Adults who have lost the left hand and most of the forearm need a battery-powered arm that holds everyday things and that a clinic can afford to lend out for trials. The product is a myoelectric prosthetic arm for a short below-elbow limb, with a four-fingered hand, a thumb and a turning wrist. One muscle signal from the upper arm commands it.

The wearer wants to hold a can, pinch small things, hold a key and point. The wrist turns the palm up or down without help, but the other hand may help to change the grip. A finger that is pushed too hard should yield. The arm is worn all day, indoors and dry, and charged overnight on a table, from which it may fall. It must not move while it charges.

It has to be cheap for a powered arm. Each wearer's limb has its own shape. The maker is a small prosthetics workshop with machine tools, printers and a plaster room; suppliers nearby mould, cast, cut sheet, laminate and build electronics.

The clinic's stock fixes some interfaces: a liner with an M10 pin, its arm lock with four M4 threads on a 36 mm circle, and snap electrodes with 3.9 mm studs (a dual pad with studs 20 mm apart, and a round 24 mm one).

| Target | Limit |
|---|---|
| Volume | 20 a year |
| Mass, with liner and battery | 900 g at most |
| Limb end to fingertip | 420 mm at most |
| Width across the knuckles | 115 mm at most |
| Load in the whole hand, on a 66 mm can | 1.5 kg, palm sideways or down |
| Load on each finger pad and the thumb's end | 0.3 kg |
| Open hand to fist | within 1 s |
| Palm up to palm down | 180° within 3 s |
| Use on one charge | 16 h |
| Fall | 0.75 m |

---

**What the loads ask of each joint**

A 0.3 kg load is 2.9 N on a finger pad. The 1.5 kg can is 14.7 N. Its middle lies 64 mm ahead of the wrist's face and 32 mm off the wrist's axis, so the wrist must hold 14.7 × 0.032 = 0.47 N m and its bearings must carry the bending. Pointing needs an index finger that moves alone, and a finger that is pushed too hard should yield while the others hold, so each finger has its own drive.

**Four drives inside a 115 mm hand**

A micro servo with its drive pinion is 36 mm long. Four in line across the palm would take 145 mm. I lay them flat in two rows of two. Putting them in the forearm would free the palm, but every finger's pull would then have to cross a wrist that turns 180°. With the servos in the palm, only thin leads cross it.

**Making 0.15 N m hold a fingertip**

The servo lasts at 0.15 N m. The finger is a chain of crossed four-bars: an inner link bends the middle joint and two side links bend the tip. The joints turn together, so the pad of the open finger moves as if on an arm of 118 mm. Holding 2.9 N there takes 0.35 N m at the knuckle.

| Drive | Result at the limit | Verdict |
|---|---|---|
| Servo horn of 8 mm and a rod | gain about 1, so 0.15 / 0.118 = 1.3 N | too weak |
| Screw, M3 | 15 mm of stroke is 30 turns, so 1,800 rpm to close in 1 s; a pushed finger can't yield | loses |
| Tendon | needs a return spring, which uses up a torque reserve of only about 12% | loses |
| Pinion and toothed rod | 7.9 mm lever arm / 3 mm pinion radius = 2.6; 0.39 / 0.118 = 3.3 N | chosen |

The pinion has 12 teeth of module 0.5 and turns 283° while the knuckle turns 90°. In the fist the gain falls to 2.2, but the pad's arm falls to 89 mm, which leaves 3.7 N. The rod rocks as the lever swings, so a guide on the pinion's hub rocks with it and holds the teeth in mesh.

At the 0.2 N m current limit the rod pulls 0.2 / 0.003 = 67 N. After 2 s the servo falls back to 0.15 N m. A finger that is pushed harder gives way.

**A thumb that is driven one way and set by hand the other**

A fifth servo flexes the thumb. Its case turns with the thumb and its horn stays on the yoke. The swing from opposed to aside is set by hand, which saves a sixth micro servo. Six disc springs, each pressed 0.1 mm at 2,450 N/mm, clamp the yoke with 245 N. I estimate 0.3 N m of friction, against 0.17 N m from a grip. The price is a thumb lead that loops outside the palm, where it can catch. An elastic sleeve must cover it from palm to forearm and leave the thumb free; a test must show that wrist and thumb keep their full travel.

**Keeping the can's weight off the wrist servo**

Hung on the servo's own shaft, the hand would bend it with over 1 N m. A 12 mm aluminium shaft in two flanged bearings, 18.7 mm apart between centres, takes this instead: 14.7 N × 74 mm / 18.7 mm = 58 N on the rear bearing, and 58 + 14.7 = 73 N on the front one. A coupler on two flats passes only torque to a standard servo, rated 1.0 N m and 3.0 N m at stall.

**Materials at twenty arms a year**

Twenty arms need only 80 fingertips, so no mould pays, and each socket differs anyway.

| Pieces | Material | Process and what it asks |
|---|---|---|
| Palm, cover, base segments, anchors, thumb, yoke, wrist frame, plate and coupler, switch retainer, sensor case and lid | PETG | filament printing; layers laid along the load where a piece is slender, bores finished in jigs |
| Middle segments, fingertips, side links, rack guides | PA12 | powder printing; thin sections that must bend before they break |
| Forearm shell and cover, socket | PA12 | powder printing; 2 and 2.4 mm walls without supports |
| Push rods | steel C45 | laser-cut, toothed, hardened |
| Inner links | steel DC01 | laser-cut, eyes drilled in one jig |
| Knuckle rod | stainless steel 420 | turned from 3 mm bar |
| Wrist shaft, socket adapter | aluminium 6061-T6 | turned, then milled or drilled |
| Grip pads | NBR, 0.5 mm | cut from self-adhesive sheet |
| Controller and sensor boards | FR4 | etched and populated |

Servos, pinions, bearings, cells, lock, liner, electrodes and fasteners are bought.

**A day's charge and the leads**

At an assumed mean of 0.8 W, 16 h takes 12.8 Wh. One 18650 cell of 2.6 Ah holds 9.6 Wh, which is too little; two in series hold 19.2 Wh. All six servos at their limits draw 4 × 0.45 + 0.65 + 2.0 = 4.45 A, so the converter is a 5 A one. The finger leads pass a slot in the wrist plate and lie in slack loops behind it. The main switch cuts every drive, and the controller keeps the drives off while an adapter is plugged in.

**Building and opening it**

1. Join socket, lock and adapter, and bolt them to the forearm shell.
2. Build the wrist drive in its frame. Fit switch and controller in the shell.
3. Screw the front finger servos into the palm, then the rear ones, whose leads would block the front screws.
4. Slide in the bench-built fingers, so that each rod rolls its pinion. Pass one knuckle rod through all four, and teach each servo its open position.
5. Add palm cover, thumb and wrist shaft. Clip the shaft into its bearings and lower hand and drive into the shell.
6. Plug in and close the forearm cover, which carries the cells.

For service, four screws free the forearm cover, which lifts about 70 mm on its wires. Drawing the knuckle rod releases the fingers.

**Where it meets the brief, and where it doesn't**

| Target | Verdict |
|---|---|
| 20 a year | Met: no piece needs a mould |
| 900 g | About 780 g estimated, without the stronger servos and the sleeve; to be weighed with them |
| 420 mm | Met: about 380 mm |
| 115 mm | Met: 105 mm over the rod's ends |
| 1.5 kg can | Missed at the worst place. Pressed home, I estimate a hold of 26 N upright and 17 N palm down against 14.7 N; held 5 mm further forward, palm down, only 10 N. The five micro servos need at least 14.7 / 10 = 1.5 times their lasting torque, and some reserve; their size and the swing's clamp must be worked out again, and so must the 5 A converter: at 1.5 times the current all six servos would draw 1.5 × (4 × 0.45 + 0.65) + 2.0 = 5.7 A. To be tested |
| Wrist torque under the can | Met: 0.47 of 1.0 N m. With all five digits loaded as well I estimate up to 1.1 N m, which is over the lasting rating. The buyer must still say whether these loads come together; if they do, the wrist needs a stronger servo |
| 0.3 kg on a finger pad | Not shown: 3.3 N open and 3.7 N in the fist, against 2.9 N, leave out the finger's own weight and the friction of rod, guide and pins, which can use up the 12% in hand. To be worked out with the stronger servos |
| 0.3 kg on the thumb's end | No reserve: 2.94 N × 49.3 mm = 0.145 N m of 0.15, and the thumb's own weight takes the rest. To be tested with the stronger servo |
| Fist within 1 s | 283° of the servo at 190 × 2.6 = 494°/s is 0.6 s; to be tested under load with the stronger servos, which may be slower |
| 180° within 3 s | 2 s at 90°/s; to be tested under load |
| 16 h | 24 h at 0.8 W; the mean draw is to be tested |
| Charged overnight | 2.6 Ah / 0.55 A = 4.7 h, plus the slower end of the charge; to be timed |
| 0.75 m fall | Missed if it lands on one finger: 0.78 kg × 9.81 × 0.75 = 5.7 J can break a slender tip. Other falls to be tested |
| Lock, liner, electrodes | Met: M10 pin, four M4 on 36 mm, 3.9 mm studs 20 mm apart and a round 24 mm pad, as given |
| Each limb's own shape | Open: the socket is drawn for one limb; it must be redrawn from each wearer's cast and tried on |
| No motion while charging | Controller interlock; to be tested |
| Dry use | Met; the hand has no seals |
| Pinch, key grip and pointing from one muscle signal; a pushed finger yields | How one signal picks a grip or turns the wrist must still be worked out for the controller; then all of it is to be tested |
| Low cost | Not costed; bought units and outside work must be priced before release |

The fingertip is weak because I kept the fingers slim; a broken tip is a small piece to replace, but it must survive the fall. Thickening it won't do: PA12, at 48 MPa and a modulus of 1,700 MPa, takes up 48² / (2 × 1,700) = 0.7 mJ/mm³ before it stays bent, so 5.7 J would need over 8,000 mm³, several whole tips. A stiff, padded guard must cover the hand while the arm lies on the table, bear on the palm and not on the fingers, and be proved by drops; without it a tip can still break.

**What must change before a clinic lends it out**

The model that follows still has the weaker servos, a bare thumb lead and no guard for its fingers. All three hold up the first loan.

design.py (build123d, millimetres) builds the pieces and their assembly, and ends with product, the parts list, where each made piece names the folder of its shop programs. Its other words: bodies: what moves as one, the first standing still; joins: how the copies of a body hold; joints: a tree, each at 0 in the pose drawn; holds_by: the pair that keeps a setting, or hand, or load; flexible: thin and springy; stops: copies that meet at the end of a range; loops: pins that close a linkage; couples: gears, screws, belts and cables; cables: drawn only; order: each copy with the way it comes from, and how far; show: about six seconds of the product at work; stands: false if it is held, hung or bolted down; mounted: what a wall, door or bench holds; in_place: wound, tied or threaded where it sits; yearly: how many are made in a year; spec: the ratings, loads, sizes and flows of such a product; drives: what moves each axis; tools: tool points with their payload. Part 1 of 3:

FILE: design.py
"""Myoelectric left arm: four linkage fingers, a thumb and a wrist on a printed forearm with its socket."""

import math
from functools import cache

from build123d import *


def polar(radius, angle):
    return radius * math.cos(math.radians(angle)), radius * math.sin(math.radians(angle))


def bolt_circle(radius, first):
    return [polar(radius, first + 90 * k) for k in range(4)]


# ---------------------------------------------------------------- sizes
# Fits
SIDE_PLAY, LEAD_IN = 0.3, 0.3
PIN_D, PIN_RUN, KNURL = 2, 2.15, 0.08  # pins hold by a knurl or by grooves, drawn at their mean diameter
SHORT_PIN, TIP_PIN, LONG_PIN, LONG_KNURL = 6, 8, 14, 2.8
SHOULDER_D, SHOULDER_L, SHOULDER_RUN, PIVOT_THREAD, TIP_THREAD = 2.5, 2.5, 2.6, 3, 5
M2, M3, M4 = 2, 3, 4
M2_CLEAR, M3_CLEAR, M4_CLEAR = 2.4, 3.4, 4.5
SMALL_PILOT, TAB_PILOT, LARGE_PILOT = 1.7, 1.9, 2.5  # for screws of 2, 2.2 and 2.9 that form their thread
PUSH_FIT = 0.03  # of plugs in their headers, and of horns and pinions on their splines
INSERT_D, INSERT_L, INSERT_HOLE, PIVOT_INSERT_D = 4, 4, 5, 3
HEAD_ROOM = 6.4  # counterbore for an M3 button head

# Fingers, in their own plane: X toward the tip, Y toward the palm side, Z across
PITCH = 22
BASE_L, MIDDLE_L, TIP_L = 37, 35, 18
KNUCKLE_RANGE, TIP_SET = 90, 15  # the tip stands bent by TIP_SET when the finger is open
BEND = {"index": 14, "middle": 15, "ring": 28, "little": 30}
ROD_D, ROD_RUN, ROD_CHAMFER = 3, 3.1, 0.3
LEVER_R, LEVER_OPEN = 10.5, 47  # push rod on the base segment
ANCHOR_R, ANCHOR_OPEN = 8.2, 135  # inner link on its anchor
TAIL_END, TAIL_Z, TAIL_PLAY, HOOD_L, HOOD_T = 12, (-1.6, 1), 0.1, 3, 2  # the anchor's tail and its socket in the palm
SPUR_R, SPUR_OPEN = 8, -140  # inner link on the middle segment
EAR_R, EAR_OPEN = 7, -45  # side links on the base segment
PULP_R, PULP_OPEN = 9.5, 65  # side links on the tip
LEVER, ANCHOR, SPUR = polar(LEVER_R, LEVER_OPEN), polar(ANCHOR_R, ANCHOR_OPEN), polar(SPUR_R, SPUR_OPEN)
EAR, PULP = polar(EAR_R, EAR_OPEN), polar(PULP_R, PULP_OPEN - TIP_SET)
INNER_L = math.dist(ANCHOR, (BASE_L + SPUR[0], SPUR[1]))
SIDE_L = (Vector(MIDDLE_L, 0) + Vector(polar(PULP_R, PULP_OPEN)) - Vector(EAR)).length
EYE_R, BOSS_R, HUB_R, JOINT_R, END_R = 2.7, 3, 5, 3.4, 2.8
BASE_HALF, CHANNEL_HALF, PULP_HALF = 7, 3.6, 5.6
TONGUE_HALF, TONGUE_PLAY, TONGUE_FILLET, TIP_FORK_HALF = 1.5, 0.2, 0.6, 3.6
TONGUE_WEB = (*polar(7, 45 - TIP_SET), 2.2)  # X, Y, radius: the tongue deepens toward the link boss, against a knock from the side
LINK_T, LINK_H, LINK_EYE_R, LINK_BORE = 2.2, 3.4, 2.5, 2.7
INNER_T, INNER_H, LINK_FILLET = 1.5, 2.4, 2  # steel, as a closed finger at stall presses on it with 150 N
FORK_HALF, SLOT_HALF = CHANNEL_HALF - SIDE_PLAY, INNER_T / 2 + SIDE_PLAY
WINDOW_AT, HORN_FROM, HORN_TO, BACK_T = 16.5, 21, 29, 1.8
GRIP_T, GRIP_W, GRIP_WRAP, GRIP_CORNER = 0.5, 8, 75, 2.5  # rubber on palm and thumb, and on each fingertip from its end round its boss
BASE_BACK = [(-6, -3.6, -1), (-2.6, -5.1, -2.4), (6, -5.4, -2.4), (18, -6.3, -2.8), (HORN_TO, -7.4, -4.2)]  # X, crown, top of the flank
MIDDLE_BAR = [(4.6, -5.6, 3.2, 13, 1.6), (11, -5, 3.1, 10, 2), (19, -4.2, 3, 8, 2), (28, -3.3, 3, 2 * TIP_FORK_HALF, 1.4), (38.5, -3, 3, 2 * TIP_FORK_HALF, 0.6)]  # X, back, front, width, corner
TIP_PAD = [(3.4, -2.4, 2.2, 8.6, 1.6), (6, -3, 2.8, 10, 2.2), (10.5, -3, 2.8, 10.2, 2.2), (14, -2.7, 2.3, 9.8, 2.1), (16.8, -2, 1, 8.6, 1.3), (TIP_L, -1.2, 0, 5.8, 0.5)]
PULP_BOSS, PULP_FOOT = (*PULP, EYE_R - 0.1), (16.7, 0, 1.1)  # X, Y, radius of the two ends of the gripping face
GRIP_FLAT = math.sqrt(math.dist(PULP, PULP_FOOT[:2]) ** 2 - (PULP_BOSS[2] - PULP_FOOT[2]) ** 2)
LINK_WAIST = [(0, 0, 0), (0.12, 0, 0), (0.25, -0.2, 0.1), (0.42, -0.9, 1.3), (0.58, -1.4, 2.2), (0.72, -1.2, 2.2), (0.87, -0.4, 1.6), (1, 0, BASE_HALF - PULP_HALF)]  # share of the length, bow, set inward

# Micro servo, 23 x 12 pattern: origin under the shaft, Z along it, the case toward +X
MICRO_L, MICRO_W, MICRO_H, MICRO_NOSE = 22.8, 12.2, 24, 6
MICRO_TAB_Z, MICRO_TAB_T, MICRO_TAB_L, MICRO_HOLES = 18.5, 2.5, 32.2, 27.8
MICRO_BOSS_D, MICRO_BOSS_Z, MICRO_SPLINE_D, MICRO_SPLINE_Z, MICRO_TEETH = 11.8, 28.5, 4.95, 32.5, 25
MICRO_MID, MICRO_TAB_TOP, MICRO_LEAD_Z = MICRO_L / 2 - MICRO_NOSE, MICRO_TAB_Z + MICRO_TAB_T, 3.5
MICRO_SCREWS = (MICRO_MID - MICRO_HOLES / 2, MICRO_MID + MICRO_HOLES / 2)
HORN_HUB_D, HORN_FOOT, HORN_TOP, HORN_T, HORN_R = 7, 29.2, 33.7, 2, 8
SERVO_PLAY = 0.2

# Finger drive: the push rod is a rack, which a guide on the pinion's hub holds in mesh as it rocks
MODULE, PINION_TEETH, PINION_SHIFT, PRESSURE_ANGLE, BACKLASH = 0.5, 12, 0.3, 20, 0.04  # the servo turns 283 degrees for the knuckle's 90
PINION_R, TOOTH_PITCH = MODULE * PINION_TEETH / 2, math.pi * MODULE
PINION_HUB_D, PINION_TOP, PINION_SCREW_L = 7.5, HORN_TOP + SHOULDER_L, 8
RACK_LINE = PINION_R + PINION_SHIFT * MODULE  # from the pinion's axis to the rack's pitch line, which runs through its eye
PUSH_T, RACK_GAPS, RACK_OVERRUN = 2, 12, 2.4
GUIDE_R, GUIDE_BORE, GUIDE_L, GUIDE_T, GUIDE_PLAY = 5.4, 7.6, 8, 2, 0.1
GUIDE_FOOT = MICRO_BOSS_Z + SIDE_PLAY

# Palm: origin in the middle of the knuckle rod, x toward the thumb, y toward the wrist, z out of the palm
LUG_R, LUG_BORE, MIDDLE_LUG_BORE, FLOOR_T, RAIL_HALF = 4, 3.15, 3.3, 3.6, 49
THRUST_D, THRUST_T, THRUST_PLAY = 6.4, 0.45, 0.2  # bosses on the lugs, which the fingers run between
FLOOR_Z = FLOOR_T - LUG_R
FLOOR_FRONT = HUB_R + SIDE_PLAY
HEIGHT, BACK_CHAMFER = 94.9, 2.4
PALM_EDGE = [(RAIL_HALF, 3), (44.6, 52), (41, 60), (41, 67), (33, 78)]
PALM_ROOM = [(47, 3), (42.7, 51), (38.4, 51), (38.4, 67), (33, 70.4)]
WALL_TOP = [(0, 0), (3, LUG_R), (13, 13.5), (24, 13.5), (38, 11), (78, 11)]  # y, z
SERVO_Z = FLOOR_Z + MICRO_W / 2
FRONT_ROW = 32.5  # servos of index and little finger
NOSE_POST_Y = FRONT_ROW - MICRO_SCREWS[0]  # it stands between the tabs of the two rows
REAR_ROW = NOSE_POST_Y - MICRO_SCREWS[0]
FRONT_FOOT, REAR_FOOT = 1.5 * PITCH + BASE_HALF - HORN_TOP, PITCH / 2 - BASE_HALF + HORN_TOP  # x of the servos' undersides
POST_W, POST_TOP, ACCESS_D = 4.5, FLOOR_Z + MICRO_W, 5
RACK_WAY = (7.4, 13.4, 0.4)  # z from, z to and side play of the ways for the racks' tails
LEAD_HOLE, LEAD_HOLE_AT = (13, 5.5), (-1.5, 62)  # every way for a lead passes its plug
HEEL_Y, HEEL_TOP = 66.5, 18.4
NUT_POCKET_D, NUT_POCKET, ROD_STUB, SMALL_WASHER_T = 6, 1.5, 5, 0.3

# Palm cover: lies as the palm does, over the servos, their leads and the two inner racks
LID_TOP, LID_WALL, LID_RAMP, LID_ROUND = 18, 2.4, [(4, 14.2), (24, 18)], 10  # y, z; radius of the ridge
LID_EDGE = [(30, 11), (36.6, 34), (36.6, 65), (28, 74.5), (17, 74.5), (17, HEEL_Y - SIDE_PLAY)]
LID_SCREWS = [(way * x, y, z) for way in (1, -1) for x, y, z in ((PITCH, 8, 11), (25, 72, 13.4))]  # z: top of the post
CLAMP_SCREWS, CLAMP_L = [(way * PITCH, NOSE_POST_Y, POST_TOP) for way in (1, -1)], 7  # here the cover holds the rear servos' noses down in their cradles
LID_BOSS_D, LID_SEAT, LID_HEAD_D = 6.8, 2, 4.7
FENCES, FENCE_T = [(4.4, 56, HEEL_Y - SIDE_PLAY, 6.8), (35.4, 39, 64, 12.2)], 1.2  # x, y from, y to, lower edge: ribs between leads and racks
PALM_GRIP, PALM_GRIP_R = (58, 12, 12), 3  # width, and lengths on the ramp and on the flat
RAMP_ANGLE = math.degrees(math.atan2(LID_RAMP[1][1] - LID_RAMP[0][1], LID_RAMP[1][0] - LID_RAMP[0][0]))
GRASP_AT = (0, 18.5, 51)  # the middle of a 66 mm can, which the fingers press home on the palm pad and the thumb's root

# Thumb: its pieces lie like its servo, X toward the tip, Y toward the fingers
THUMB_AT, THUMB_LEAN, THUMB_RANGE = (13.5, 57.5, 35), 55, 158  # swung aside, its last degrees press a key on the side of the index finger
THUMB_SKEW = 6  # of its axis, so that it closes midway between index and middle finger
THUMB_HALF, THUMB_SEAM, THUMB_SIDE = 8.2, -4, -3
THUMB_FACE_END, THUMB_ROUND, THUMB_WRAP, THUMB_PULP = 48.5, 2, 97, 7  # the pulp at its end meets the fingers' pads face to face
THUMB_HEEL, THUMB_BACK = [(-6, THUMB_HALF), (-11.6, 5.2)], 24
THUMB_W, THUMB_SHIFT = 22.5, 4.5  # of the gripping face, whose end lies this much nearer the index finger than its root
THUMB_KNEE, THUMB_SHOULDER, THUMB_LEAD_W = 8, (4.5, 22, 28.3), 3.4
THUMB_HORN_AT, THUMB_SWEEP = 205, 11.5  # angle of the horn; radius that the thumb's shoulder keeps free
THUMB_PIN_D, THUMB_PIN_L, THUMB_PIN_RUN, CHEEK_T = 3, 6, 3.2, 3
SWING_X, SWING_Z, SWING_R, SWING_RANGE = 43, 18.5, 4, 90  # set by hand
SWING_FROM, SWING_TO, SWING_LUG_T, SWING_LUG_R, SWING_HEAD_D = 48.5, 62.5, 4.5, 4.6, 5.5
SPRING_T, SPRING_FREE, SPRING_FITTED, SPRING_PAIRS = 0.5, 0.7, 0.6, 3  # 245 N and 0.6 of travel: 0.3 N m of friction against 0.17 of a grip
SWING_RELIEF, SWING_WASHER_T = (5.6, 0.4), 0.5  # the yoke rubs on the rear lug with its rim only
YOKE_T, YOKE_W, YOKE_STOP, STOP_L, STOP_FROM = 3.5, 11, 2, 6.8, 52
YOKE_NEAR, YOKE_FAR = THUMB_SIDE - SIDE_PLAY, HORN_TOP - HORN_T  # along the thumb's axis

# Wrist and forearm: origin on the wrist axis in the face of the wrist plate, y toward the elbow
WRIST_AT, WRIST_BEND, WRIST_TURN, WRIST_RANGE = (4, 74.5, 7), 12, 10, 90
OVAL = 2.2  # fullness of the sections; 2 is an ellipse
PLATE_W, PLATE_H, PLATE_T, PLATE_CHAMFER = 53, 40, 4, 0.6
CLOCKING_AT, CLOCKING_L = (14, 13.5), 4  # a screw whose head lies against the back of the palm clocks the plate
LEAD_R, LEAD_SLOT_R, LEAD_SLOT_W, LEAD_SLOT = 15.2, 15.5, 5.2, (86, 48)  # start and sweep of the slot
FLANGE_D, FLANGE_FROM, FLANGE_TO, FLANGE_R = 26, 2.5, 5.5, 10  # wrist drive
SHAFT_D, SHAFT_PLAY, COLLAR_D, BEARING_D, BEARING_W = 12, 0.02, 14, 21, 5  # bearings F6801
BEARINGS, BEARING_RIM, BEARING_SEAT, COUPLER_ROOM = (8, 31.7), (23, 1.1), BEARING_D - 0.08, FLANGE_D / 2 + 0.7  # y of their outer faces
HOUSING = (BEARINGS[0] + BEARING_RIM[1], BEARINGS[1] - BEARING_RIM[1])
WAVE_FITTED, SEAL_SUNK = 0.5, 0.3  # a wave washer on the shaft takes up the end play
CLIP_D, CLIP_T, GROOVE_W = 8, 1, 1.1
CLIP_AT = BEARINGS[1] + CLIP_T - GROOVE_W  # where its groove starts
TONGUE_W, TONGUE_FROM, SHAFT_END = 8, 34.5, 42.3
COUPLER_FROM, DISC_AT, DISC_D, DISC_T = 36, 43, 25, 3
BIG_L, BIG_W, BIG_H, BIG_NOSE, BIG_TOP = 40, 20, 36.5, 10, 52  # standard servo, 40 x 20 pattern
BIG_TAB_Y, BIG_TAB_T, BIG_TAB_L, BIG_HOLES = 59.5, 2.5, 54.5, (49.5, 10)
BIG_SPLINE_D, BIG_SPLINE_Y, BIG_BOSS_Y, BIG_TEETH = 5.9, 45.7, 50, 25
BIG_MID = BIG_NOSE - BIG_L / 2
BIG_SCREWS = [(BIG_MID + a * BIG_HOLES[0] / 2, b * BIG_HOLES[1] / 2) for a in (-1, 1) for b in (-1, 1)]
FRAME_UNDER, FRAME_FLOOR, FRAME_FROM, FRAME_END, FRAME_SIDES, FRAME_WINDOW = -15.8, -10.4, 27, 96, (-44, 21.4), (-32, 4)
TAB_POST, TAB_POST_FROM = [(27.7, 0), (27.7, 6), (26.2, 8.3)], BIG_TOP - 0.5
FEET, FOOT_SEAT = [(-28.5, 54), (9, 40), (-39.5, 90), (10, 82)], FRAME_UNDER - 2
TIE_SLOTS, TIE_Y, TIE_W, TIE_T = (-15.4, -1.8), 49.2, 2.5, 1  # a cable tie holds the hand's leads to the frame

WALL, SHELL_FRONT, SEAM = 2, 4.6, 0.6
MOUTH_R = 17.2  # in the front wall, for flange and leads; the wrist plate covers it at every angle
FOREARM = [  # y, little-finger side, thumb side, back, palm side
    (SHELL_FRONT, -27, 26, -20, 20),
    (35, -36, 24, -23, 21),
    (65, -44, 23, -27, 22),
    (95, -52, 21, -30, 23),
    (125, -59, 16, -31, 24),
    (155, -64, 10, -31, 25),
    (185, -68, 5, -30.5, 25),
    (215, -71, 0, -29.5, 25),
]
SKEW = 10  # of the forearm's middle line to the wrist axis
LIP_FROM, LIP_TO, LIP_T, LIP_H = 100, 160, 1.4, 2.5
RIBS, RIB_T, RIB_H = {-1: FOREARM[4:6], 1: FOREARM[1:3]}, 1.6, 2
COVER_SCREWS, COVER_SEAT, BOSS_D = [(-28.5, 38), (17.5, 38), (-60, 168), (2, 168)], 2.2, 8.6
THUMB_HOLE_AT, THUMB_HOLE_WAY = (-23.5, 22, -16), (-0.55, -0.45, -0.7)
THUMB_HOLE, THUMB_HOLE_WALL, THUMB_HOLE_EDGE = (8.8, 5.2, 1.2), (-0.7, -0.2, -0.7), 0.7  # square to the wall, with rounded edges
SWITCH_AT, SWITCH_WAY, SWITCH_SIZE = (-54, 118, -13.5), (-0.83, -0.17, -0.53), (12.7, 6.6, 6.4)
SWITCH_SLOT, SWITCH_SUNK, SWITCH_THROW, SWITCH_PINS = (9, 4.4), 2.6, 4, 4.7
SWITCH_KNOB, SWITCH_SEAT = 4, (15.5, 17)  # the knob stands 1.4 proud of the skin
RETAINER_X, RETAINER_T, RETAINER_SLOT, RETAINER_SCREWS = (-7.5, 5.5), 2, 3, [(0, way * 6.1) for way in (1, -1)]
JACK_AT, JACK_PANEL, LAMP_AT = (-15, 94, 21), 2, (-28, 92, 19.5)

# Electrics inside the forearm
BOARD_AT, BOARD_W, BOARD_L, BOARD_T, BOARD_CORNER = (-23, 137, -20), 44, 72, 1.6, 2.5
BOARD_HOLES, BOARD_HOLE_D = [(a * 18, b * 32) for a in (-1, 1) for b in (-1, 1)], 3.2
PLUG_PITCH, PLUG_W, PLUG_H, PLUG_TOP = 2.5, 5.75, 7, 9.8  # JST XH
CORE_D, POWER_WIRE_D, LEAD_PITCH, LEAD_BEND = 0.9, 1.4, 2.1, 4.2
SERVO_PLUGS = [(x, y) for y in (-24, -16.5) for x in (-11.5, 0, 11.5)]
BATTERY_PLUG, SWITCH_PLUG, COVER_PLUG, SENSOR_PLUG = (-13.5, -8.5), (-14.2, 3.5), (-2.3, -31.5), (7, 31.5)
LOOP_Z = (5, -4.5)  # the two runs of the service loops, which let the cover lift 70 mm
HOLDER_AT, HOLDER_L, HOLDER_W, HOLDER_H, HOLDER_T, HOLDER_SCREW = (-23.5, 141, 17), 76, 41.6, 15, 2, 28
CELL_D, CELL_L, CELL_PITCH = 18.4, 65, 19.4  # 18650
STRAP_AT, STRAP_W, STRAP_T = 14, 10, 0.8
GUARD_AT, GUARD_SIZE = (HOLDER_W / 2, -10, 5), (3, 36, 9)

# Socket: origin in the middle of the forearm's rear rim, Z toward the elbow, X toward its crook, Y toward the back of the forearm
# The crook lies on the thumb's side, so the wrist turns from palm up to palm down, and the forearm's SKEW sets the arm in flexion.
REAR_AT, SOCKET_BEND = (-32, 193, -3), 8  # outward, as an elbow's carrying angle
BULKHEAD = (-8, -3)
ADAPTER_D, ADAPTER_T, ADAPTER_BORE, SPIGOT_D, SPIGOT_L, ADAPTER_R = 48, 6, 20, 25, 2, 18  # four M4 on a 36 mm circle, for an arm's small lock
ADAPTER_CHAMFER, LOCK_HEAD_D = 0.5, 9.2
SOCKET_END, SOCKET_WALL, LINER_T = BULKHEAD[1] + ADAPTER_T, 2.4, 3
SOCKET = [(SOCKET_END, 26, 25.5), (13, 31.5, 29), (26, 34.5, 31.5), (46, 36, 33.5), (70, 37, 35.5), (96, 38.5, 37.5)]  # Z, half width, half height
LINER = [(22, 20, 19), (28, 29, 27), (38, 32.4, 29.8), (54, 33.5, 31.4), (74, 34.4, 33), (96, 35.8, 34.8)]
BRIM = [(-45, 84), (-22, 92), (0, 88), (22, 66), (45, 58)]  # X, Z: cut low in the crook of the elbow
LOCK_D, LOCK_TOP, LOCK_PIN_D, BUTTON_Z, BUTTON_ANGLE, BUTTON_D, BUTTON_HOLE_D, BUTTON_TRAVEL = 44, 22, 7, 14, 30, 5, 7.5, 2
BUTTON_HEAD = (35.2, 37.6)
LINER_STUD, RATCHET, PAWL = (10, 5), (9, 12, 15, 18), 0.5  # the M10 stud of locking liners
GROMMET_AT, GROMMET_D = (28.5, -4), 5

# Muscle sensor: origin under the middle of its lid, X along the upper arm
SENSOR_AT, SENSOR_TURN = (52, 342, -29.5), (51.5, 33.5, -132)
CASE_L, CASE_W, CASE_H, CASE_WALL, CASE_R, LID_T, LID_PLAY = 41, 27, 11, 1.6, 4, 3.2, 0.2
AMP_L, AMP_W, AMP_T, AMP_HOLES = 37, 23, 1, [(-11.5, 8), (14.5, -8)]
PAD_L, PAD_W, PAD_PITCH, REFERENCE_D, PAD_T = 40, 22, 20, 24, 1.2  # stock EMG electrodes with 3.9 mm studs: a dual pad at the SENIAM pitch, and a single one
SNAP_ROW, SNAP_D, STUD_D = 1, 7, 3.9
PAD_AT, REFERENCE_AT = (-4, SNAP_ROW), (28.5, SNAP_ROW)
SNAPS = [*[(PAD_AT[0] + way * PAD_PITCH / 2, SNAP_ROW) for way in (-1, 1)], REFERENCE_AT]
TAB_W, TAB_END, TAB_H = 14.8, 35, LID_T + AMP_T + LID_PLAY + CASE_WALL  # the case's low end, over the reference electrode
AMP_WIRES, WIRE_PITCH, SENSOR_LEAD_D, SENSOR_LEAD_X, SENSOR_LEAD_Z = (-9, -8), 3.6, 2, 5.5, 7
TRIMMER_AT, TRIMMER_SCREW, TRIMMER_HOLE_D = (10, 7.5), (1.1, 2.4), 2.6  # a side-adjust trimmer sets the gain, through a hole in the case's side

# ---------------------------------------------------------------- frames
HAND = Pos(0, 0, HEIGHT)
ON_WRIST = Pos(WRIST_AT) * Rot(-WRIST_BEND, 0, 0)
HEEL = HAND * ON_WRIST
ARM = HEEL * Rot(0, WRIST_TURN, 0)
AXIAL = Rot(-90, 0, 0)  # lays a piece's Z along y
ON_REAR = Pos(REAR_AT) * Rot(-90 - SOCKET_BEND, 0, 0)
REAR = ARM * ON_REAR
ON_BOARD, ON_HOLDER = Pos(BOARD_AT) * Rot(0, 0, SKEW), Pos(HOLDER_AT) * Rot(0, 0, SKEW) * Rot(0, 180, 0)
BOARD, HOLDER = ARM * ON_BOARD, ARM * ON_HOLDER
ON_SWITCH = Location(Plane(SWITCH_AT, x_dir=Vector(SWITCH_WAY).cross(Vector(*polar(1, 90 + SKEW))), z_dir=SWITCH_WAY)) * Pos(0, 0, -SWITCH_SUNK)
ON_RETAINER = ON_SWITCH * Pos(0, 0, -SWITCH_SIZE[2]) * Rot(180, 0, 0)
SWITCH, RETAINER = ARM * ON_SWITCH, ARM * ON_RETAINER
ON_THUMB = Pos(THUMB_AT) * Rot(0, 0, -THUMB_SKEW)
THUMB_AXIS = HAND * ON_THUMB * Location(Plane((0, 0, 0), x_dir=(0, 0, 1), z_dir=(1, 0, 0)))
THUMB, THUMB_HORN = THUMB_AXIS * Rot(0, 0, -THUMB_LEAN), THUMB_AXIS * Rot(0, 0, THUMB_HORN_AT)
SENSOR = HAND * Pos(SENSOR_AT) * Rot(*SENSOR_TURN)
FLIP = Rot(180, 0, 0)
ON_PALM_GRIP = Pos(0, LID_RAMP[1][0] + LID_ROUND * math.tan(math.radians(RAMP_ANGLE / 2)), LID_TOP)


def facing(frame, point, z, side):
    """A frame at point, z out on one side of a finger, with its Z pointing out."""
    return frame * Pos(*point, side * z) * (Rot(0, 0, 0) if side > 0 else FLIP)


def follower(anchor, pivot_x, radius, link, branch):
    """Angle of a lever that turns about (pivot_x, 0) and is tied to anchor by a link."""
    dx, dy = anchor[0] - pivot_x, anchor[1]
    span = math.hypot(dx, dy)
    return math.degrees(math.atan2(dy, dx) + branch * math.acos((span**2 + radius**2 - link**2) / (2 * span * radius)))


def aimed(frame, start, end):
    """A frame in the plane of frame, at the frame start, with its X toward the frame end."""
    a, b = ((frame.inverse() * f).position for f in (start, end))
    return frame * Pos(a.X, a.Y) * Rot(0, 0, math.degrees(math.atan2(b.Y - a.Y, b.X - a.X)))


def rack_lie(row, bend):
    """How far the push rod's eye is ahead of the pinion, and the rod's slope."""
    x, y = polar(LEVER_R, LEVER_OPEN + bend)
    span = math.hypot(x + row, y - SERVO_Z)
    return math.sqrt(span**2 - RACK_LINE**2), math.degrees(math.atan2(y - SERVO_Z, x + row) - math.asin(RACK_LINE / span))


def push_rod_length(row):
    return rack_lie(row, 0)[0] + RACK_OVERRUN


def rack_gaps(row):
    """X of the middle of each gap, from the rod's tail toward its eye."""
    return [(k + 0.75) * TOOTH_PITCH - push_rod_length(row) for k in range(RACK_GAPS)]


class Finger:
    """Where the pieces of one finger and of its drive lie."""

    def __init__(self, number, name, x, side, row):
        self.number, self.name, self.x, self.side, self.row = number, name, x, side, row
        bend = BEND[name]
        curl = follower(polar(ANCHOR_R, ANCHOR_OPEN - bend), BASE_L, SPUR_R, INNER_L, 1) - SPUR_OPEN
        tip = follower(polar(EAR_R, EAR_OPEN - curl), MIDDLE_L, PULP_R, SIDE_L, -1) - PULP_OPEN + TIP_SET
        self.lane = HAND * Location(Plane((x, 0, 0), x_dir=(0, -1, 0), z_dir=(-1, 0, 0)))
        self.base = self.lane * Rot(0, 0, bend)
        self.middle = self.base * Pos(BASE_L, 0) * Rot(0, 0, curl)
        self.tip = self.middle * Pos(MIDDLE_L, 0) * Rot(0, 0, tip)
        self.anchor, self.spur = self.lane * Pos(ANCHOR), self.middle * Pos(SPUR)
        self.ear, self.pulp = self.base * Pos(BASE_L, 0) * Pos(EAR), self.tip * Pos(PULP)
        self.inner_link, self.side_link = aimed(self.lane, self.anchor, self.spur), aimed(self.lane, self.ear, self.pulp)
        shaft = self.lane * Pos(-row, SERVO_Z)
        reach, slope = rack_lie(row, bend)
        rolled = math.degrees((reach + rack_gaps(row)[0]) / PINION_R)
        self.servo = facing(shaft * Rot(0, 0, 0 if row == FRONT_ROW else 180), (0, 0), BASE_HALF - HORN_TOP, side)
        self.guide, self.pinion = (shaft * Pos(0, 0, side * (BASE_HALF - HORN_TOP)) * Rot(0, 0, turn) * Rot(0, 90 - 90 * side, 0) for turn in (slope, slope - rolled))
        self.mesh = shaft * Rot(0, 0, slope) * Pos(0, RACK_LINE, side * (BASE_HALF + SHOULDER_L / 2))
        self.push_rod = self.mesh * Pos(reach, 0, -PUSH_T / 2)
        self.ear_pins = [facing(self.ear, (0, 0), BASE_HALF, s) for s in (1, -1)]
        self.tip_pins = [facing(self.pulp, (0, 0), PULP_HALF, s) for s in (1, -1)]
        self.lever_pin = facing(self.base, LEVER, BASE_HALF, side)
        self.short_pins = [facing(place, (0, 0), SHORT_PIN / 2, 1) for place in (self.anchor, self.spur)]


FINGERS = INDEX, MIDDLE, RING, LITTLE = [
    Finger(1, "index", 1.5 * PITCH, -1, FRONT_ROW),
    Finger(2, "middle", 0.5 * PITCH, 1, REAR_ROW),
    Finger(3, "ring", -0.5 * PITCH, -1, REAR_ROW),
    Finger(4, "little", -1.5 * PITCH, 1, FRONT_ROW),
]


# ---------------------------------------------------------------- outlines and sections
def band_normal(disc, following):
    """The direction in which a band looks outward between two discs."""
    (x, y, r), (u, v, s) = disc, following
    return math.degrees(math.atan2(v - y, u - x) - math.acos((r - s) / math.hypot(u - x, v - y)))


def round_outline(*discs):
    """The face inside a band laid round discs (x, y, radius), listed anticlockwise."""
    pairs = list(zip(discs, discs[1:] + discs[:1]))
    normals = [band_normal(*pair) for pair in pairs]
    rim = lambda disc, angle: Vector(disc[:2]) + Vector(polar(disc[2], angle))
    edges = []
    for (disc, following), before, after in zip(pairs, normals[-1:] + normals, normals):
        edges.append(Edge.make_three_point_arc(rim(disc, before), rim(disc, before + (after - before) % 360 / 2), rim(disc, after)))
        edges.append(Edge.make_line(rim(disc, after), rim(following, after)))
    return Face(Wire(edges))


def arch(x, crown, flank, half=BASE_HALF + 0.3, belly=11):
    """Section of a base segment at x: flat flanks under a rounded back."""
    top = flank + (crown - flank) * 16 / 15
    back = Edge.make_bezier((x, flank, half), *[(x, top, k * half) for k in (1, 0.4, -0.4, -1)], (x, flank, -half))
    flanks = Wire.make_polygon([(x, flank, -half), (x, belly, -half), (x, belly, half), (x, flank, half)], close=False)
    return Face(Wire([back, *flanks.edges()]))


def bar_section(x, back, front, width, corner, z=0):
    with BuildSketch(Plane.YZ.offset(x)) as section:
        with Locations(((back + front) / 2, z)):
            RectangleRounded(front - back, width, corner)
    return section.sketch


def half_oval(x0, x1, high):
    """One half of an oval in the XY plane, from (x1, 0) over y = high to (x0, 0)."""
    points = []
    for k in range(13):
        c, s = polar(1, 15 * k)
        reach = (abs(c) ** OVAL + abs(s) ** OVAL) ** (-1 / OVAL)
        points.append(((x0 + x1) / 2 + (x1 - x0) / 2 * c * reach, high * s * reach))
    return Edge.make_spline(points, [(0, high * way * math.pi / 12) for way in (1, -1)], parameters=list(range(13)), scale=False)


def oval(half_w, half_h):
    return Face(Wire([half_oval(-half_w, half_w, way * half_h) for way in (1, -1)]))


@cache
def forearm_body(side, inset=0.0, past=0.0):
    """The back (side -1) or palm half (1) of the forearm, inset from its skin; past carries it beyond the seam and the front."""
    sections = []
    for y, x0, x1, back, front in FOREARM:
        x0, x1, high = x0 + inset, x1 - inset, (front if side > 0 else back) - side * inset
        rim = Wire.make_polygon([(x0, 0), *[(x, -side * past) for x in (x0, x1) if past], (x1, 0)], close=False)
        sections.append(Plane.XZ.offset(-y + (past if y == SHELL_FRONT else 0)) * Wire([half_oval(x0, x1, high), *rim.edges()]))
    return Solid.make_loft(sections)


def band(a, b):
    """The face between two curves that run side by side."""
    return Face(Wire([a, Edge.make_line(a @ 1, b @ 1), b, Edge.make_line(b @ 0, a @ 0)]))


def seam_band(column, outer, inner):
    """A strip along the seam in plan, between two insets from the skin; column 1 is the little-finger side, 2 the thumb side."""
    way = 1 if column == 1 else -1
    return band(*(Edge.make_spline([(row[column] + way * inset, row[0]) for row in FOREARM]) for inset in (outer, inner)))


def cup(rows, inset=0.0):
    """Sections of the socket or liner, inset by a wall, which also lifts the closed end."""
    return [Pos(0, 0, z + (inset if k == 0 else 0)) * oval(w - inset, h - inset) for k, (z, w, h) in enumerate(rows)]


def beyond_brim(lift=0.0):
    edge = Edge.make_spline([(x, z + lift) for x, z in BRIM])
    frame = Wire.make_polygon([edge @ 1, (BRIM[-1][0], 120), (BRIM[0][0], 120), edge @ 0], close=False)
    return Plane.XZ * Face(Wire([edge, *frame.edges()]))


def spline_section(diameter, teeth):
    return Face(Wire.make_polygon([polar(diameter / 2 - 0.2 * (k % 2), 180 * k / teeth) for k in range(2 * teeth)]))


def pinion_section():
    """Involute teeth, one of them on the Y axis."""
    pressure, step = math.radians(PRESSURE_ANGLE), 360 / PINION_TEETH
    base, tip, root = PINION_R * math.cos(pressure), RACK_LINE + MODULE, RACK_LINE - 1.25 * MODULE
    involute = lambda angle: math.tan(angle) - angle
    half = lambda r: math.degrees((math.pi / 2 + 2 * PINION_SHIFT * math.tan(pressure) - BACKLASH / MODULE) / PINION_TEETH + involute(pressure) - involute(math.acos(base / r)))
    radii, edges = [base + (tip - base) * share for share in (0, 0.15, 0.5, 1)], []
    for middle in (90 + step * k for k in range(PINION_TEETH)):
        rising, falling = ([polar(r, middle + way * half(r)) for r in radii] for way in (-1, 1))
        floor = [polar(root, middle + turn) for turn in (half(base), step - half(base))]
        edges += [Edge.make_spline(rising), Edge.make_line(rising[-1], falling[-1]), Edge.make_spline(falling)]
        edges += Wire.make_polygon([falling[0], *floor, polar(base, middle + step - half(base))], close=False).edges()
    return Face(Wire(edges))


def both_sides(points):
    """A half outline, and its mirror image across x = 0."""
    return [*points, *[(-x, y) for x, y in reversed(points)]]


def block(x, y, z, mode=Mode.ADD):
    """Adds or cuts a box between two values on each axis."""
    with Locations((min(x), min(y), min(z))):
        Box(*(abs(b - a) for a, b in (x, y, z)), align=Align.MIN, mode=mode)


def eased_hole(diameter, depth=None):
    """A hole with a lead-in at its mouth."""
    CounterSinkHole(diameter / 2, diameter / 2 + LEAD_IN, depth, 90)


UPRIGHT = (Align.CENTER, Align.CENTER, Align.MIN)
HANGING = (Align.CENTER, Align.CENTER, Align.MAX)


# ---------------------------------------------------------------- fingers
def make_base_segment():
    ear = (BASE_L + EAR[0], EAR[1])
    with BuildPart() as segment:
        loft([arch(*row) for row in BASE_BACK[:2]])  # the facet over the knuckle
        loft([arch(*row) for row in BASE_BACK[1:]])
        extrude(round_outline((1 - HUB_R, -9, 1), (31, -9, 1), (31, 1.6, 2), (*LEVER, BOSS_R), (0, 0, HUB_R)), BASE_HALF, both=True, mode=Mode.INTERSECT)
        with BuildSketch(Plane.XZ.offset(JOINT_R)):  # the back runs out in two horns
            Polygon(*[(x, z) for z, x in both_sides([(CHANNEL_HALF - 0.4, HORN_FROM), (BASE_HALF + 0.6, HORN_TO + 1)])])
        extrude(amount=6, mode=Mode.SUBTRACT)
        with BuildSketch():  # prongs, with the ears for the side links
            add(round_outline((HORN_FROM, 0, JOINT_R), (BASE_L, 0, JOINT_R)))
            add(round_outline((BASE_L - 2, -1, 2.3), (*ear, BOSS_R), (BASE_L, 0, JOINT_R)))
        extrude(amount=BASE_HALF, both=True)
        with BuildSketch():  # channel for the inner link
            Polygon(*[(x, crown + BACK_T) for x, crown, _ in BASE_BACK[:-1]], (46, BASE_BACK[-2][1] + BACK_T), (46, 12), (BASE_BACK[0][0], 12))
        extrude(amount=CHANNEL_HALF, both=True, mode=Mode.SUBTRACT)
        with BuildSketch(Plane.XZ):  # window
            with Locations((WINDOW_AT + 20, 0)):
                SlotOverall(40, 2 * CHANNEL_HALF)
        extrude(amount=12, mode=Mode.SUBTRACT)
        for x, diameter in ((0, ROD_RUN), (BASE_L, PIN_D)):
            with Locations((x, 0, BASE_HALF)):
                eased_hole(diameter)
        with Locations(LEVER, ear):
            Hole(PIVOT_INSERT_D / 2)
    return segment.part


def make_middle_segment():
    with BuildPart() as segment:
        loft([bar_section(*row) for row in MIDDLE_BAR])
        extrude(round_outline((0, 0, 9), (MIDDLE_L, 0, END_R)), 8, both=True, mode=Mode.INTERSECT)
        extrude(round_outline((0, 0, JOINT_R + 0.4), (0, -9, 2), (EAR[0], -9, BOSS_R + 0.25), (*EAR, BOSS_R + SIDE_PLAY)), 8, both=True, mode=Mode.SUBTRACT)  # the ears stop here when the finger is forced back
        extrude(round_outline((0, 0, JOINT_R - 0.1), (*SPUR, EYE_R), (9.5, -3.4, 1.7), (9.5, 1, 1.7)), FORK_HALF, both=True)
        block((-10, 4), (-10, 5), (-SLOT_HALF, SLOT_HALF), Mode.SUBTRACT)
        with BuildSketch():  # slot for the fingertip's tongue
            with Locations((MIDDLE_L, 0)):
                Polygon((4, -5), (4, 5), (-END_R - 1.8, 5), (-END_R - 0.2, 0), (-END_R - 0.2, -5))
        extrude(amount=TONGUE_HALF + TONGUE_PLAY, both=True, mode=Mode.SUBTRACT)
        with Locations((0, 0, FORK_HALF), (*SPUR, FORK_HALF), (MIDDLE_L, 0, TIP_FORK_HALF)):
            eased_hole(PIN_RUN)
    return segment.part


def make_fingertip():
    root = TIP_PAD[0][0]
    with BuildPart() as tip:
        extrude(round_outline(PULP_BOSS, (root + 2.1, 0.6, 2), PULP_FOOT), GRIP_W, both=True)
        with BuildSketch(Plane.XZ):
            with Locations((TIP_L / 2, 0)):
                RectangleRounded(TIP_L, GRIP_W, GRIP_CORNER)
        extrude(amount=TIP_L, both=True, mode=Mode.INTERSECT)
        loft([bar_section(*row) for row in TIP_PAD])
        extrude(round_outline((0, 0, END_R - 0.2), (7, -0.1, 2.2), TONGUE_WEB), TONGUE_HALF, both=True)
        for way in (1, -1):  # fillets at the tongue's root
            with BuildSketch(Plane.XZ.offset(-TIP_PAD[0][2])):
                with Locations((root, way * (TONGUE_HALF + TONGUE_FILLET / 2))):
                    Rectangle(2 * TONGUE_FILLET, TONGUE_FILLET)
                with Locations((root - TONGUE_FILLET, way * (TONGUE_HALF + TONGUE_FILLET))):
                    Circle(TONGUE_FILLET, mode=Mode.SUBTRACT)
            extrude(amount=2 * TIP_PAD[0][2])
        with Locations(PULP):
            Cylinder(EYE_R - 0.3, 2 * PULP_HALF)
            Hole(SMALL_PILOT / 2)
        with Locations((0, 0, TONGUE_HALF)):
            eased_hole(PIN_D)
    return tip.part


ON_GRIP = Pos(PULP) * Rot(0, 0, band_normal(PULP_FOOT, PULP_BOSS) - 90) * Pos(0, PULP_BOSS[2]) * Rot(-90, 0, 0)


def make_finger_pad():
    """Lies flat along +X from the origin, and wraps down round the fingertip's boss."""
    radius = PULP_BOSS[2]
    with BuildPart() as pad:
        block((0, GRIP_FLAT), (-GRIP_W / 2, GRIP_W / 2), (0, GRIP_T))
        fillet(pad.edges().filter_by(Axis.Z).group_by(Axis.X)[-1], GRIP_CORNER)
        with BuildSketch(Plane.YZ):
            Rectangle(GRIP_W, GRIP_T, align=(Align.CENTER, Align.MIN))
        revolve(axis=Axis((0, 0, -radius), (0, -1, 0)), revolution_arc=GRIP_WRAP)
    return pad.part


def make_link_anchor():
    """Hangs on the knuckle rod inside the base segment, with its tail in the palm"""
    low, high = TAIL_Z
    with BuildPart() as anchor:
        with BuildSketch() as outline:
            with Locations((-TAIL_END, low)):
                Rectangle(TAIL_END - FLOOR_FRONT, high - low, align=Align.MIN)
            chamfer(outline.vertices().group_by(Axis.X)[0], 0.5)
            add(round_outline((0, 0, BOSS_R), (*ANCHOR, EYE_R), (ANCHOR[0] - 1.7, low + 2, 1)))
        extrude(amount=FORK_HALF, both=True)
        with BuildSketch():  # slot for the inner link
            Polygon((4, -4), (4, 10), (-10, 10), (-10, 2.4), (-BOSS_R, 2.4), (-BOSS_R, -4))
        extrude(amount=SLOT_HALF, both=True, mode=Mode.SUBTRACT)
        for place, diameter in (((0, 0), ROD_RUN), (ANCHOR, PIN_RUN)):
            with Locations((*place, FORK_HALF)):
                eased_hole(diameter)
    return anchor.part


def make_side_link(side=1):
    gap = (SHOULDER_L - LINK_T) / 2
    with BuildPart() as link:
        loft([bar_section(share * SIDE_L, bow - LINK_H / 2, bow + LINK_H / 2, LINK_T - 0.2, 0.7, BASE_HALF + SHOULDER_L / 2 - inward) for share, bow, inward in LINK_WAIST])
        with Locations((0, 0, BASE_HALF + gap), (SIDE_L, 0, PULP_HALF + gap)):
            Cylinder(LINK_EYE_R, LINK_T, align=UPRIGHT)
            Hole(LINK_BORE / 2)
        if side < 0:
            mirror(about=Plane.XY, mode=Mode.REPLACE)
    return link.part


def make_left_side_link():
    return make_side_link(1)


def make_right_side_link():
    return make_side_link(-1)


def make_inner_link():
    with BuildPart() as link:
        with BuildSketch() as outline:
            with Locations((INNER_L / 2, 0)):
                Rectangle(INNER_L, INNER_H)
            with Locations((0, 0), (INNER_L, 0)):
                Circle(LINK_EYE_R)
            fillet(outline.vertices().filter_by(lambda v: abs(v.Y) > 1), LINK_FILLET)
        extrude(amount=INNER_T)
        with Locations((0, 0, INNER_T), (INNER_L, 0, INNER_T)):  # its pins are tight in the steel, so they can't walk out of their forks
            eased_hole(PIN_D)
    return link.part


def make_push_rod(row):
    """From its eye toward -X, with its teeth toward -Y"""
    flank = lambda y: (TOOTH_PITCH / 4 - y * math.tan(math.radians(PRESSURE_ANGLE)), y)
    with BuildPart() as rod:
        with BuildSketch() as outline:
            with Locations((-push_rod_length(row), -MODULE)):
                Rectangle(push_rod_length(row), MODULE + EYE_R, align=Align.MIN)
            Circle(EYE_R)
            fillet(outline.vertices().filter_by(lambda v: v.X > -2 * EYE_R and v.Y < -MODULE / 2), LINK_FILLET)
            with Locations(*[(x, 0) for x in rack_gaps(row)]):
                Polygon(*both_sides([flank(-MODULE), flank(1.25 * MODULE)]), mode=Mode.SUBTRACT)
        extrude(amount=PUSH_T)
        Hole(SHOULDER_RUN / 2)
    return rod.part


def make_short_push_rod():
    return make_push_rod(FRONT_ROW)


def make_long_push_rod():
    return make_push_rod(REAR_ROW)


def make_rack_guide():
    """Lies as the servo does. It rides on the pinion's hub, and its greased shoe bears on the rack's back"""
    shoe = RACK_LINE + EYE_R + GUIDE_PLAY
    with BuildPart() as guide:
        with BuildSketch(Plane.XY.offset(GUIDE_FOOT)):
            Circle(GUIDE_R)
            Rectangle(GUIDE_L, shoe + GUIDE_T, align=(Align.CENTER, Align.MIN))
        extrude(amount=HORN_TOP - GUIDE_FOOT)
        with BuildSketch(Plane.XY.offset(HORN_TOP)) as plan:
            with Locations((0, shoe)):
                Rectangle(GUIDE_L, GUIDE_T, align=(Align.CENTER, Align.MIN))
            chamfer(plan.vertices().group_by(Axis.Y)[0], 2 * LEAD_IN)
        extrude(amount=PINION_TOP - HORN_TOP)
        with Locations(Pos(0, 0, GUIDE_FOOT) * FLIP):
            eased_hole(GUIDE_BORE, HORN_TOP - GUIDE_FOOT)
    return guide.part


ROD_ENDS = (NUT_POCKET - RAIL_HALF, RAIL_HALF)  # the faces that the washers bear on
ROD_SHOULDERS = (ROD_ENDS[0] + 1.4, ROD_ENDS[1] - 1.4)
ROD_TIPS = (ROD_ENDS[0] - 3, ROD_ENDS[1] + ROD_STUB)


def make_knuckle_rod():
    with BuildPart() as rod:
        for (start, end), diameter in ((ROD_TIPS, M2), (ROD_SHOULDERS, ROD_D)):
            with Locations((0, 0, start)):
                Cylinder(diameter / 2, end - start, align=UPRIGHT)
        chamfer(rod.edges().filter_by(GeomType.CIRCLE).filter_by(lambda e: e.radius > M2 / 2 or not ROD_ENDS[0] < e.center().Z < ROD_ENDS[1]), ROD_CHAMFER)
    return rod.part


# ---------------------------------------------------------------- palm and thumb
FRONT_SCREW_Y, REAR_SCREW_Y = NOSE_POST_Y - MICRO_HOLES, NOSE_POST_Y + MICRO_HOLES
FRONT_TAB = (FRONT_FOOT + MICRO_TAB_Z, FRONT_FOOT + MICRO_TAB_TOP)  # x of its two faces
REAR_TAB = (REAR_FOOT - MICRO_TAB_TOP, REAR_FOOT - MICRO_TAB_Z)
FLANGE_HOLES = bolt_circle(FLANGE_R, 45)
LUG_MOUTHS = [ROD_ENDS[0], *[f.x + BASE_HALF + THRUST_PLAY for f in FINGERS]]  # the rod comes from the little finger's side, and meets a lead-in at each bore

def make_palm():
    lane = BASE_HALF + THRUST_PLAY + THRUST_T
    lanes = [-RAIL_HALF, *[f.x + way * lane for f in reversed(FINGERS) for way in (-1, 1)], RAIL_HALF]
    with BuildPart() as palm:
        with BuildSketch(Plane.XY.offset(-LUG_R)) as plan:
            Polygon(*both_sides(PALM_EDGE))
            fillet(plan.vertices().filter_by_position(Axis.Y, 30, 70), 12)
        extrude(amount=HEEL_TOP + LUG_R)
        chamfer(palm.faces().sort_by(Axis.Z)[0].edges().filter_by(lambda e: abs(e.center().X) > 1), BACK_CHAMFER)
        with BuildSketch(Plane.YZ):
            Polygon((0, -LUG_R), (WALL_TOP[-1][0], -LUG_R), *reversed(WALL_TOP))
        extrude(amount=RAIL_HALF, both=True, mode=Mode.INTERSECT)
        with BuildSketch(Plane.XY.offset(FLOOR_Z)):
            Polygon(*both_sides(PALM_ROOM))
        extrude(amount=HEEL_TOP, mode=Mode.SUBTRACT)
        with BuildSketch(Plane.YZ):  # the floor's edge stops a finger that is forced back, 4 degrees past open
            Polygon((0, -LUG_R), (FLOOR_FRONT, -LUG_R), (FLOOR_FRONT, FLOOR_Z - 1.2), (FLOOR_FRONT + 1, FLOOR_Z), (0, FLOOR_Z))
        extrude(amount=lanes[-2], both=True, mode=Mode.SUBTRACT)
        for start, end in zip(lanes[::2], lanes[1::2]):  # knuckle lugs
            extrude(Plane.YZ.offset(start) * round_outline((0, 0, LUG_R), (8.6, FLOOR_Z - FLOOR_T / 2, FLOOR_T / 2)), end - start, dir=(1, 0, 0))
        for finger in FINGERS:
            with Locations(*[Plane((finger.x + way * lane, 0, 0), z_dir=(-way, 0, 0)) for way in (1, -1)]):
                Cylinder(THRUST_D / 2, THRUST_T, align=UPRIGHT)
            half, end = FORK_HALF + 1.5 * TAIL_PLAY, TAIL_END + 3 * TAIL_PLAY  # socket for the link anchor's tail
            block((finger.x - half - HOOD_T, finger.x + half + HOOD_T), (end - HOOD_L, end), (FLOOR_Z, TAIL_Z[1] + HOOD_T))
            block((finger.x - half, finger.x + half), (0, end), (TAIL_Z[0] - TAIL_PLAY, TAIL_Z[1] + TAIL_PLAY), Mode.SUBTRACT)
        for way in (1, -1):  # rib and posts for the servos' tabs
            posts = [(FRONT_FOOT - 1, FRONT_TAB[0], FRONT_SCREW_Y + 1.2, 2.2), (FRONT_TAB[0] - 9, FRONT_TAB[0], FRONT_SCREW_Y + 0.1, POST_W - 0.1)]
            posts += [(REAR_TAB[1] + SERVO_PLAY, FRONT_TAB[0], NOSE_POST_Y, POST_W), (REAR_TAB[0] - 6, REAR_TAB[0], NOSE_POST_Y, POST_W)]
            for start, end, y, width in posts:
                block((way * start, way * end), (y - width / 2, y + width / 2), (FLOOR_Z, POST_TOP))
            block((way * REAR_TAB[0], way * (REAR_TAB[1] + SERVO_PLAY)), (REAR_SCREW_Y, REAR_ROW + MICRO_MID + MICRO_TAB_L / 2 + SIDE_PLAY), (FLOOR_Z, HEEL_TOP), Mode.SUBTRACT)
        with Locations(*CLAMP_SCREWS):
            eased_hole(TAB_PILOT, POST_TOP - SERVO_Z)
        for x, y, z in LID_SCREWS:  # posts for the palm cover
            with Locations((x, y, z)):
                Cylinder(LID_BOSS_D / 2 - 0.4, z - FLOOR_Z, align=HANGING)
                Cylinder(LID_BOSS_D / 2 + SERVO_PLAY, LID_SEAT, align=UPRIGHT, mode=Mode.SUBTRACT)
                eased_hole(TAB_PILOT, 5.2)
        block((-REAR_TAB[0], REAR_TAB[0]), (HEEL_Y, PALM_EDGE[-1][1]), (FLOOR_Z, HEEL_TOP))
        pad_x = SWING_X - YOKE_STOP
        block((PALM_ROOM[2][0], pad_x), (STOP_FROM, SWING_TO), (FLOOR_Z, SWING_Z - SWING_R - SIDE_PLAY))  # the thumb's open stop
        for y in (SWING_FROM - SIDE_PLAY - SWING_LUG_T, SWING_TO):  # lugs for the thumb's swing
            lug = round_outline((SWING_X, SWING_Z, SWING_LUG_R), (REAR_FOOT + SIDE_PLAY + 1, 0, 1), (SWING_X + 1.5, 11, 1))
            extrude(Plane.XZ.offset(-y) * lug, SWING_LUG_T, dir=(0, 1, 0))
        low, high, play = RACK_WAY
        for finger in FINGERS:  # ways for the racks' tails through the front lug and into the heel
            middle, tail = finger.x - finger.side * (BASE_HALF + SHOULDER_L / 2), finger.row + push_rod_length(finger.row) - rack_lie(finger.row, KNUCKLE_RANGE)[0]
            block((middle - PUSH_T / 2 - play, middle + PUSH_T / 2 + play), (finger.row, tail + 1), (low, high), Mode.SUBTRACT)
        with Locations(Plane.XZ.offset(-SWING_FROM)):
            with Locations((SWING_X, SWING_Z)):
                Cylinder(M3_CLEAR / 2, 20, align=HANGING, mode=Mode.SUBTRACT)
                Cylinder((SWING_HEAD_D + SIDE_PLAY) / 2, 6, align=UPRIGHT, mode=Mode.SUBTRACT)  # the screw's head is the front journal
        split(bisect_by=Plane(ON_WRIST * AXIAL), keep=Keep.BOTTOM)
        with Locations(*[ON_WRIST * AXIAL * Pos(p) for p in FLANGE_HOLES]):
            eased_hole(INSERT_D, INSERT_HOLE)
        with BuildSketch(Plane.XY.offset(FLOOR_Z)):
            with Locations(LEAD_HOLE_AT):
                RectangleRounded(*LEAD_HOLE, 2)
        extrude(amount=-FLOOR_T, mode=Mode.SUBTRACT)
        for way in (1, -1):  # pilot holes, and ways for the driver through the walls
            for y, seat, depth in ((FRONT_SCREW_Y, FRONT_TAB[1], 11), (NOSE_POST_Y, FRONT_TAB[1], 8), (REAR_SCREW_Y, REAR_TAB[1], 10.5)):
                with Locations(Plane((way * seat, y, SERVO_Z), z_dir=(way, 0, 0))):
                    Hole(TAB_PILOT / 2, depth)
                    Cylinder(ACCESS_D / 2, 30, align=UPRIGHT, mode=Mode.SUBTRACT)
        with Locations(*[Plane((x, 0, 0), z_dir=(-1, 0, 0)) for x in LUG_MOUTHS]):
            eased_hole(LUG_BORE, PITCH / 2)
        with Locations(Plane.YZ):  # no reamer reaches the middle lug, so its bore is printed wider
            Hole(MIDDLE_LUG_BORE / 2, PITCH / 2)
        with Locations(Plane.YZ.offset(-RAIL_HALF)):
            Cylinder(NUT_POCKET_D / 2, NUT_POCKET, align=UPRIGHT, mode=Mode.SUBTRACT)
    return palm.part


def make_palm_cover():
    """What the hand holds lies on this, clear of racks and leads."""
    top = [*LID_RAMP, (PALM_EDGE[-1][1], LID_TOP)]
    with BuildPart() as cover:
        with BuildSketch(Plane.YZ) as section:
            Polygon(*[(y, z - LID_WALL) for y, z in top], *reversed(top))
            fillet(section.vertices().filter_by(lambda v: abs(v.X - LID_RAMP[1][0]) < 1), LID_ROUND)
        extrude(amount=RAIL_HALF, both=True)
        with BuildSketch() as plan:
            Polygon(*both_sides(LID_EDGE))
            fillet(plan.vertices().filter_by(lambda v: abs(v.X) > PITCH), 4)
        extrude(amount=LID_TOP, mode=Mode.INTERSECT)
        for x, y, z in LID_SCREWS + CLAMP_SCREWS:
            with Locations((x, y, z)):
                Cylinder(LID_BOSS_D / 2, LID_TOP - z, align=UPRIGHT)
        with BuildSketch(Plane.YZ):
            Polygon(*LID_RAMP, (LID_RAMP[0][0], LID_TOP))
        extrude(amount=RAIL_HALF, both=True, mode=Mode.SUBTRACT)
        for x, y, z in CLAMP_SCREWS:
            block((x - LID_BOSS_D / 2, x + LID_BOSS_D / 2), (y, y + CLAMP_L), (z, LID_TOP - LID_WALL))
        for way in (1, -1):
            for x, start, end, edge in FENCES:
                block((way * x, way * (x + FENCE_T)), (start, end), (edge, LID_TOP - LID_WALL))
        block((-FENCES[0][0], FENCES[0][0]), (0, LID_RAMP[1][0]), (0, RACK_WAY[1] + SIDE_PLAY), Mode.SUBTRACT)  # the racks pass under its front edge
        with Locations(*[(x, y, z + LID_SEAT) for x, y, z in LID_SCREWS + CLAMP_SCREWS]):
            Hole(M2_CLEAR / 2, LID_SEAT)
            Cylinder(LID_HEAD_D / 2, 6, align=UPRIGHT, mode=Mode.SUBTRACT)
    return cover.part


def make_palm_pad():
    """Lies flat along +Y from the origin, and runs over the cover's ridge down its ramp."""
    width, ramp, flat = PALM_GRIP
    ridge = Axis((0, 0, -LID_ROUND), (1, 0, 0))
    with BuildPart() as pad:
        for plane, way, length in ((Plane.XY, 1, flat), (Plane(Pos(ridge.position) * Rot(RAMP_ANGLE, 0, 0) * Pos(0, 0, LID_ROUND)), -1, ramp)):
            with BuildSketch(plane) as plan:
                with Locations((0, way * length / 2)):
                    Rectangle(width, length)
                fillet(plan.vertices().filter_by(lambda v: abs(v.Y) > 1), PALM_GRIP_R)
            extrude(amount=GRIP_T)
        with BuildSketch(Plane.XZ):
            Rectangle(width, GRIP_T, align=(Align.CENTER, Align.MIN))
        revolve(axis=ridge, revolution_arc=RAMP_ANGLE)
    return pad.part


def servo_pocket():
    """Cuts the room for a micro servo and its tabs, open toward its shaft, and the pilot holes for its screws."""
    half = MICRO_W / 2 + SERVO_PLAY
    block((-MICRO_NOSE - SERVO_PLAY, MICRO_L - MICRO_NOSE + SERVO_PLAY), (-half, half), (-SERVO_PLAY, HORN_TOP), Mode.SUBTRACT)
    block((-14, MICRO_MID + MICRO_TAB_L / 2 + SERVO_PLAY), (-half, half), (MICRO_TAB_Z, HORN_TOP), Mode.SUBTRACT)
    with Locations(*[(x, 0, MICRO_TAB_Z) for x in MICRO_SCREWS]):
        Hole(TAB_PILOT / 2, 8)


def make_thumb_base():
    with BuildPart() as base:
        with BuildSketch(Plane.XY.offset(THUMB_SIDE)):
            Polygon(*[(x, y) for y, x in both_sides([(y, x) for x, y in [(THUMB_SEAM, THUMB_HALF), *THUMB_HEEL]])])
        extrude(amount=MICRO_H - THUMB_SIDE, dir=(0, 0, 1))
        chamfer(base.faces().sort_by(Axis.X)[-1].edges(), 0.6)
        servo_pocket()
        block((THUMB_HEEL[-1][0], THUMB_HEEL[0][0] - 0.5), (-THUMB_HALF, THUMB_HALF), (MICRO_TAB_Z, MICRO_H), Mode.SUBTRACT)
        block((THUMB_HEEL[-1][0], THUMB_SEAM), (-THUMB_HALF, 1.5), (MICRO_LEAD_Z - THUMB_LEAD_W / 2, MICRO_LEAD_Z + THUMB_LEAD_W / 2), Mode.SUBTRACT)  # open to the seam, so that it slides on over the lead
    return base.part


def thumb_edge(x, side):
    """A point (X, Z) of the gripping face's edge; side 1 is toward the index finger."""
    return x, THUMB_SIDE + side * THUMB_W + THUMB_SHIFT * min(1, (x - THUMB_SEAM) / (THUMB_FACE_END - THUMB_SEAM))


def make_thumb_tip():
    start, end, top = THUMB_SHOULDER
    lead = THUMB_ROUND * math.tan(math.radians(THUMB_WRAP / 2))
    corner = Vector(THUMB_FACE_END + lead, THUMB_HALF)
    with BuildPart() as tip:
        with BuildSketch() as profile:
            Polygon(corner, (THUMB_SEAM, THUMB_HALF), (THUMB_SEAM, -THUMB_HALF), (THUMB_BACK, -THUMB_HALF), corner + Vector(polar(lead + THUMB_PULP, -THUMB_WRAP)))
            fillet(profile.vertices().group_by(Axis.X)[-1].sort_by(Axis.Y)[-1], THUMB_ROUND)
            fillet(profile.vertices().group_by(Axis.Y)[0].sort_by(Axis.X)[-1], 20 * THUMB_ROUND)
        extrude(amount=HORN_TOP, both=True)
        with BuildSketch(Plane.XZ):
            with BuildLine():
                root = [(start + 2, top), (start, top), (start, MICRO_H), (THUMB_SEAM, MICRO_H), (THUMB_SEAM, THUMB_SIDE), (THUMB_KNEE, THUMB_SIDE)]
                flank = Polyline(*root, *[thumb_edge(x, 0) for x in (THUMB_FACE_END, corner.X)], *[thumb_edge(x, 1) for x in (corner.X, THUMB_FACE_END, end)])
                TangentArc(flank @ 1, flank @ 0, tangent=flank % 1)
            make_face()
        extrude(amount=10, both=True, mode=Mode.INTERSECT)
        servo_pocket()
        with Locations(Pos(0, 0, THUMB_SIDE) * FLIP):
            eased_hole(THUMB_PIN_RUN, -THUMB_SIDE)
    return tip.part


ON_THUMB_GRIP = Pos(THUMB_FACE_END, THUMB_HALF, THUMB_SIDE + THUMB_SHIFT + THUMB_W / 2) * Rot(-90, 0, 0)
